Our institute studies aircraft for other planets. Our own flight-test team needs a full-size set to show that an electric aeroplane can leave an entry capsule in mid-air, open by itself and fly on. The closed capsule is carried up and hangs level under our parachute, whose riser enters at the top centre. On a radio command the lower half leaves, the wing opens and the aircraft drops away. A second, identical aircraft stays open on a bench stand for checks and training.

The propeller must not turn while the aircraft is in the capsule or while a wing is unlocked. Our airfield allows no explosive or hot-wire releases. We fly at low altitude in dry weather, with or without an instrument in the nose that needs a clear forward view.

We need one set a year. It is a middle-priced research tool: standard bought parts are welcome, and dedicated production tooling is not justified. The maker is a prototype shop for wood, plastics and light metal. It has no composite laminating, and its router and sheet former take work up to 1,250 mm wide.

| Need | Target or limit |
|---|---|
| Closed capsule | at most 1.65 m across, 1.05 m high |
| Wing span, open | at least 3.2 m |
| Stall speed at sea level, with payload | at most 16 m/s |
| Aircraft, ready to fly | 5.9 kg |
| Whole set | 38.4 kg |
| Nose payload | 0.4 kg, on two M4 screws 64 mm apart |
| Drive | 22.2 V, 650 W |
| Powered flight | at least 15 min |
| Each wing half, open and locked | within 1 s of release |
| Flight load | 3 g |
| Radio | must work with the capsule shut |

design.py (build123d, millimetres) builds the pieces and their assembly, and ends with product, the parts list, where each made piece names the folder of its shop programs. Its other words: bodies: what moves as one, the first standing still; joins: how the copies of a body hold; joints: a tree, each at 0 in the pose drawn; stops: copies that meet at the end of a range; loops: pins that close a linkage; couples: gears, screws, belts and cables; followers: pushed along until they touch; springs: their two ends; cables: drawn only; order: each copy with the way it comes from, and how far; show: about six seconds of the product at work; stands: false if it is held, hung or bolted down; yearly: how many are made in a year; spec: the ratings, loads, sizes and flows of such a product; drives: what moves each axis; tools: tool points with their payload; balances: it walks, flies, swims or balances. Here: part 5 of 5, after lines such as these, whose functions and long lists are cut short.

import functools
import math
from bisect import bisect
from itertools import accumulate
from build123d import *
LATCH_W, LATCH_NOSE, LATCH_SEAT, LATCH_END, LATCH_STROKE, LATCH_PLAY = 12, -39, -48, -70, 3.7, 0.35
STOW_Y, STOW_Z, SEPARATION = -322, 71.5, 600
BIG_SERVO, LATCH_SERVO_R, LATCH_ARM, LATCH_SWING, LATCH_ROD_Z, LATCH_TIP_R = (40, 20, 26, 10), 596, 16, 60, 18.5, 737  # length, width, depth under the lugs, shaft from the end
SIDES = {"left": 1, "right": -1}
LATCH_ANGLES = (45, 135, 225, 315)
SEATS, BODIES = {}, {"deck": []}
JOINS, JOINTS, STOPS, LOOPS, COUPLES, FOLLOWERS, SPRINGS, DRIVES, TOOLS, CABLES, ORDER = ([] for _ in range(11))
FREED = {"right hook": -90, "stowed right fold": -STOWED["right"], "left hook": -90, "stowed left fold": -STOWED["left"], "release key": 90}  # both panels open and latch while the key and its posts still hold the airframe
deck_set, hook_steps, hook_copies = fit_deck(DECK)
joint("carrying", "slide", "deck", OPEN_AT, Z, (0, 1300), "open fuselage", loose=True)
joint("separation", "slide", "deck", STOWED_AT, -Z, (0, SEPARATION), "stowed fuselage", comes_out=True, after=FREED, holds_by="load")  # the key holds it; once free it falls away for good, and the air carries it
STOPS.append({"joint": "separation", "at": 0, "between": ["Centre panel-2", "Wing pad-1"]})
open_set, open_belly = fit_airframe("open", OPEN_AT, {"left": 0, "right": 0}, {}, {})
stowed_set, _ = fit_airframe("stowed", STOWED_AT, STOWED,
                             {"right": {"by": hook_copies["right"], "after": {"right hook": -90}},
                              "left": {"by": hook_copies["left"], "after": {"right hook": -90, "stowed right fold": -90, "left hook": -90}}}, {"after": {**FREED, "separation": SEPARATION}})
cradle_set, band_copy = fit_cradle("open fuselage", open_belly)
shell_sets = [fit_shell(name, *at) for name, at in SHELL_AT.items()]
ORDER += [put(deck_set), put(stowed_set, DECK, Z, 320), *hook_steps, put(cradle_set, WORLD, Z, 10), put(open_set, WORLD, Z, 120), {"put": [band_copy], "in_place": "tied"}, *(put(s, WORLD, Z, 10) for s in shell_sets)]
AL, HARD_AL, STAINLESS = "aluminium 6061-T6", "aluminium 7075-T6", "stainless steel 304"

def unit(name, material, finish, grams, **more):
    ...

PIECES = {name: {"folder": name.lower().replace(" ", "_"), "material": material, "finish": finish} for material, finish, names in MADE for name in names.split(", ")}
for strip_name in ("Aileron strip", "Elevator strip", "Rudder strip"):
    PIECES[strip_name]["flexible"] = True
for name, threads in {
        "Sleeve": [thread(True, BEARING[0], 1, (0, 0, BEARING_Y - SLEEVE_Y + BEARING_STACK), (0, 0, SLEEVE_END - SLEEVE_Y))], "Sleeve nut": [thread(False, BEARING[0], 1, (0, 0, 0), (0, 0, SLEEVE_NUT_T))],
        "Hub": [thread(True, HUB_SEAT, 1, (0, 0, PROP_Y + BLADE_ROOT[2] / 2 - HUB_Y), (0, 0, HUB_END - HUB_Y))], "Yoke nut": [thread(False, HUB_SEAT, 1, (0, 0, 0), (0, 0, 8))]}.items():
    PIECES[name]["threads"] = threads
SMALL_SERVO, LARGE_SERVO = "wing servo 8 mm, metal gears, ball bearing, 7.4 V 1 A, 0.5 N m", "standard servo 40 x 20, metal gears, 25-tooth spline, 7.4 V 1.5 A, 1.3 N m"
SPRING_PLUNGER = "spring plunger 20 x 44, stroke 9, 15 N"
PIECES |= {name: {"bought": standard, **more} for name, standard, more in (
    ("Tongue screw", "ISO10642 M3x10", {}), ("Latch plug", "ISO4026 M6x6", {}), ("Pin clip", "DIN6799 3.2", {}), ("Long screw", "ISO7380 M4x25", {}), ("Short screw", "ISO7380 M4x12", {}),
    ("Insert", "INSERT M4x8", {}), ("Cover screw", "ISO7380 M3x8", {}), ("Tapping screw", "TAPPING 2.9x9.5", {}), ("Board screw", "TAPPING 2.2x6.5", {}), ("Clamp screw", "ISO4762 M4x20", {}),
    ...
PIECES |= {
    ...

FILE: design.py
    "Strap": unit("hook-and-loop strap 20 x 330", "fabric", "black fabric", 5, flexible=True),
    "Receiver": unit("radio control receiver 2.4 GHz, 5 V", "ABS", "black plastic", 12), "Radio": unit("telemetry radio 915 MHz, 5 V 0.1 A", "ABS", "grey plastic", 18),
    "Inertial unit": unit("inertial unit with gyros, accelerometers and barometer, 5 V", AL, "red anodised aluminium", 10),
    "Motor controller": unit("field-oriented brushless motor controller 6S 60 A, with brake, position hold and thermal cut-back", AL, "black anodised aluminium", 60), "Fuse": unit("blade fuse 32 V 40 A in its holder", "PA6", "black plastic", 15),
    "Camera": unit("board camera with lens, 7.4 V 1 W", "ABS", "black plastic", 30), "Pitot": unit("pitot tube with pressure sensor, 5 V", AL, "black anodised aluminium", 10),
    "Battery plug": unit("XT60 plug and socket, 60 A", "PA6", "yellow plastic", 7), "Arming socket": unit("XT60 socket, 60 A", "PA6", "yellow plastic", 4), "Arming plug": unit("XT60 loop plug, 60 A", "PA6", "yellow plastic", 6),
    "Deck servo": unit(LARGE_SERVO, "PA6", "black plastic", 52), "Latch arm": unit(LARGE_SERVO, "PA6", "black plastic", 4), "Deck servo shaft": unit(LARGE_SERVO, "steel", "steel", 4),
    "Plunger": unit(SPRING_PLUNGER, STAINLESS, "stainless steel", 45), "Plunger pin": unit(SPRING_PLUNGER, STAINLESS, "stainless steel", 15),
    "Band": unit("rubber band 6 x 1.5", "rubber NR", "#d9b98a rubber", 3, flexible=True),
}


def both(craft, what, value):
    return {f"{craft} {side} {what}": value for side in SIDES}


SHELL_LATCHES = [f"latch {k + 1}" for k in range(len(LATCH_ANGLES))]
GROUND_CHECK = 7  # on the cradle the panels are unlatched and let down so far, to try their latches and switches
FLIGHT = {"stowed left aileron": 25, "stowed right aileron": -25, "stowed elevator": 18, "stowed rudder": 20, "open left aileron": 25, "open right aileron": -25, "open elevator": 18, "open rudder": 20}
product = {
    "name": "Aurora MarsFlyer test set", "yearly": 1, "pieces": PIECES, "bodies": BODIES, "joins": JOINS, "joints": JOINTS, "stops": STOPS, "loops": LOOPS, "couples": COUPLES,
    "followers": FOLLOWERS, "springs": SPRINGS, "drives": DRIVES, "tools": TOOLS, "cables": CABLES, "order": ORDER,
    "stands": False, "balances": True,
    "show": [{"move": {**dict.fromkeys(SHELL_LATCHES, LATCH_SWING), **both("open", "latch", LATCH_STROKE)}, "seconds": 0.3},
             {"move": {**dict.fromkeys(SHELL_LATCHES, 0), **both("open", "fold", GROUND_CHECK)}, "seconds": 0.3},
             {"move": {"right hook": FREED["right hook"], **both("stowed", "latch", LATCH_STROKE), **both("open", "fold", 0)}, "seconds": 0.3},
             {"move": {"stowed right fold": FREED["stowed right fold"], **both("open", "latch", 0)}, "seconds": 0.8}, {"move": {"stowed right latch": 0, "left hook": FREED["left hook"]}, "seconds": 0.3},
             {"move": {"stowed left fold": FREED["stowed left fold"]}, "seconds": 0.8}, {"move": {"stowed left latch": 0, "release key": FREED["release key"]}, "seconds": 0.3},
             {"move": {"separation": SEPARATION}, "seconds": 0.6},
             {"move": {"stowed propeller": 720, **FLIGHT}, "seconds": 0.8, "steady": True}, {"move": {"stowed propeller": 1800, **{k: -v for k, v in FLIGHT.items()}}, "seconds": 1.1, "steady": True},
             {"move": {"stowed propeller": 2520, **dict.fromkeys(FLIGHT, 0)}, "seconds": 0.8, "steady": True}],
    "spec": {"grams": 2 * 5900 + 11000 + 2 * 7500 + 600, "volts": 22.2, "watts": 650},
}
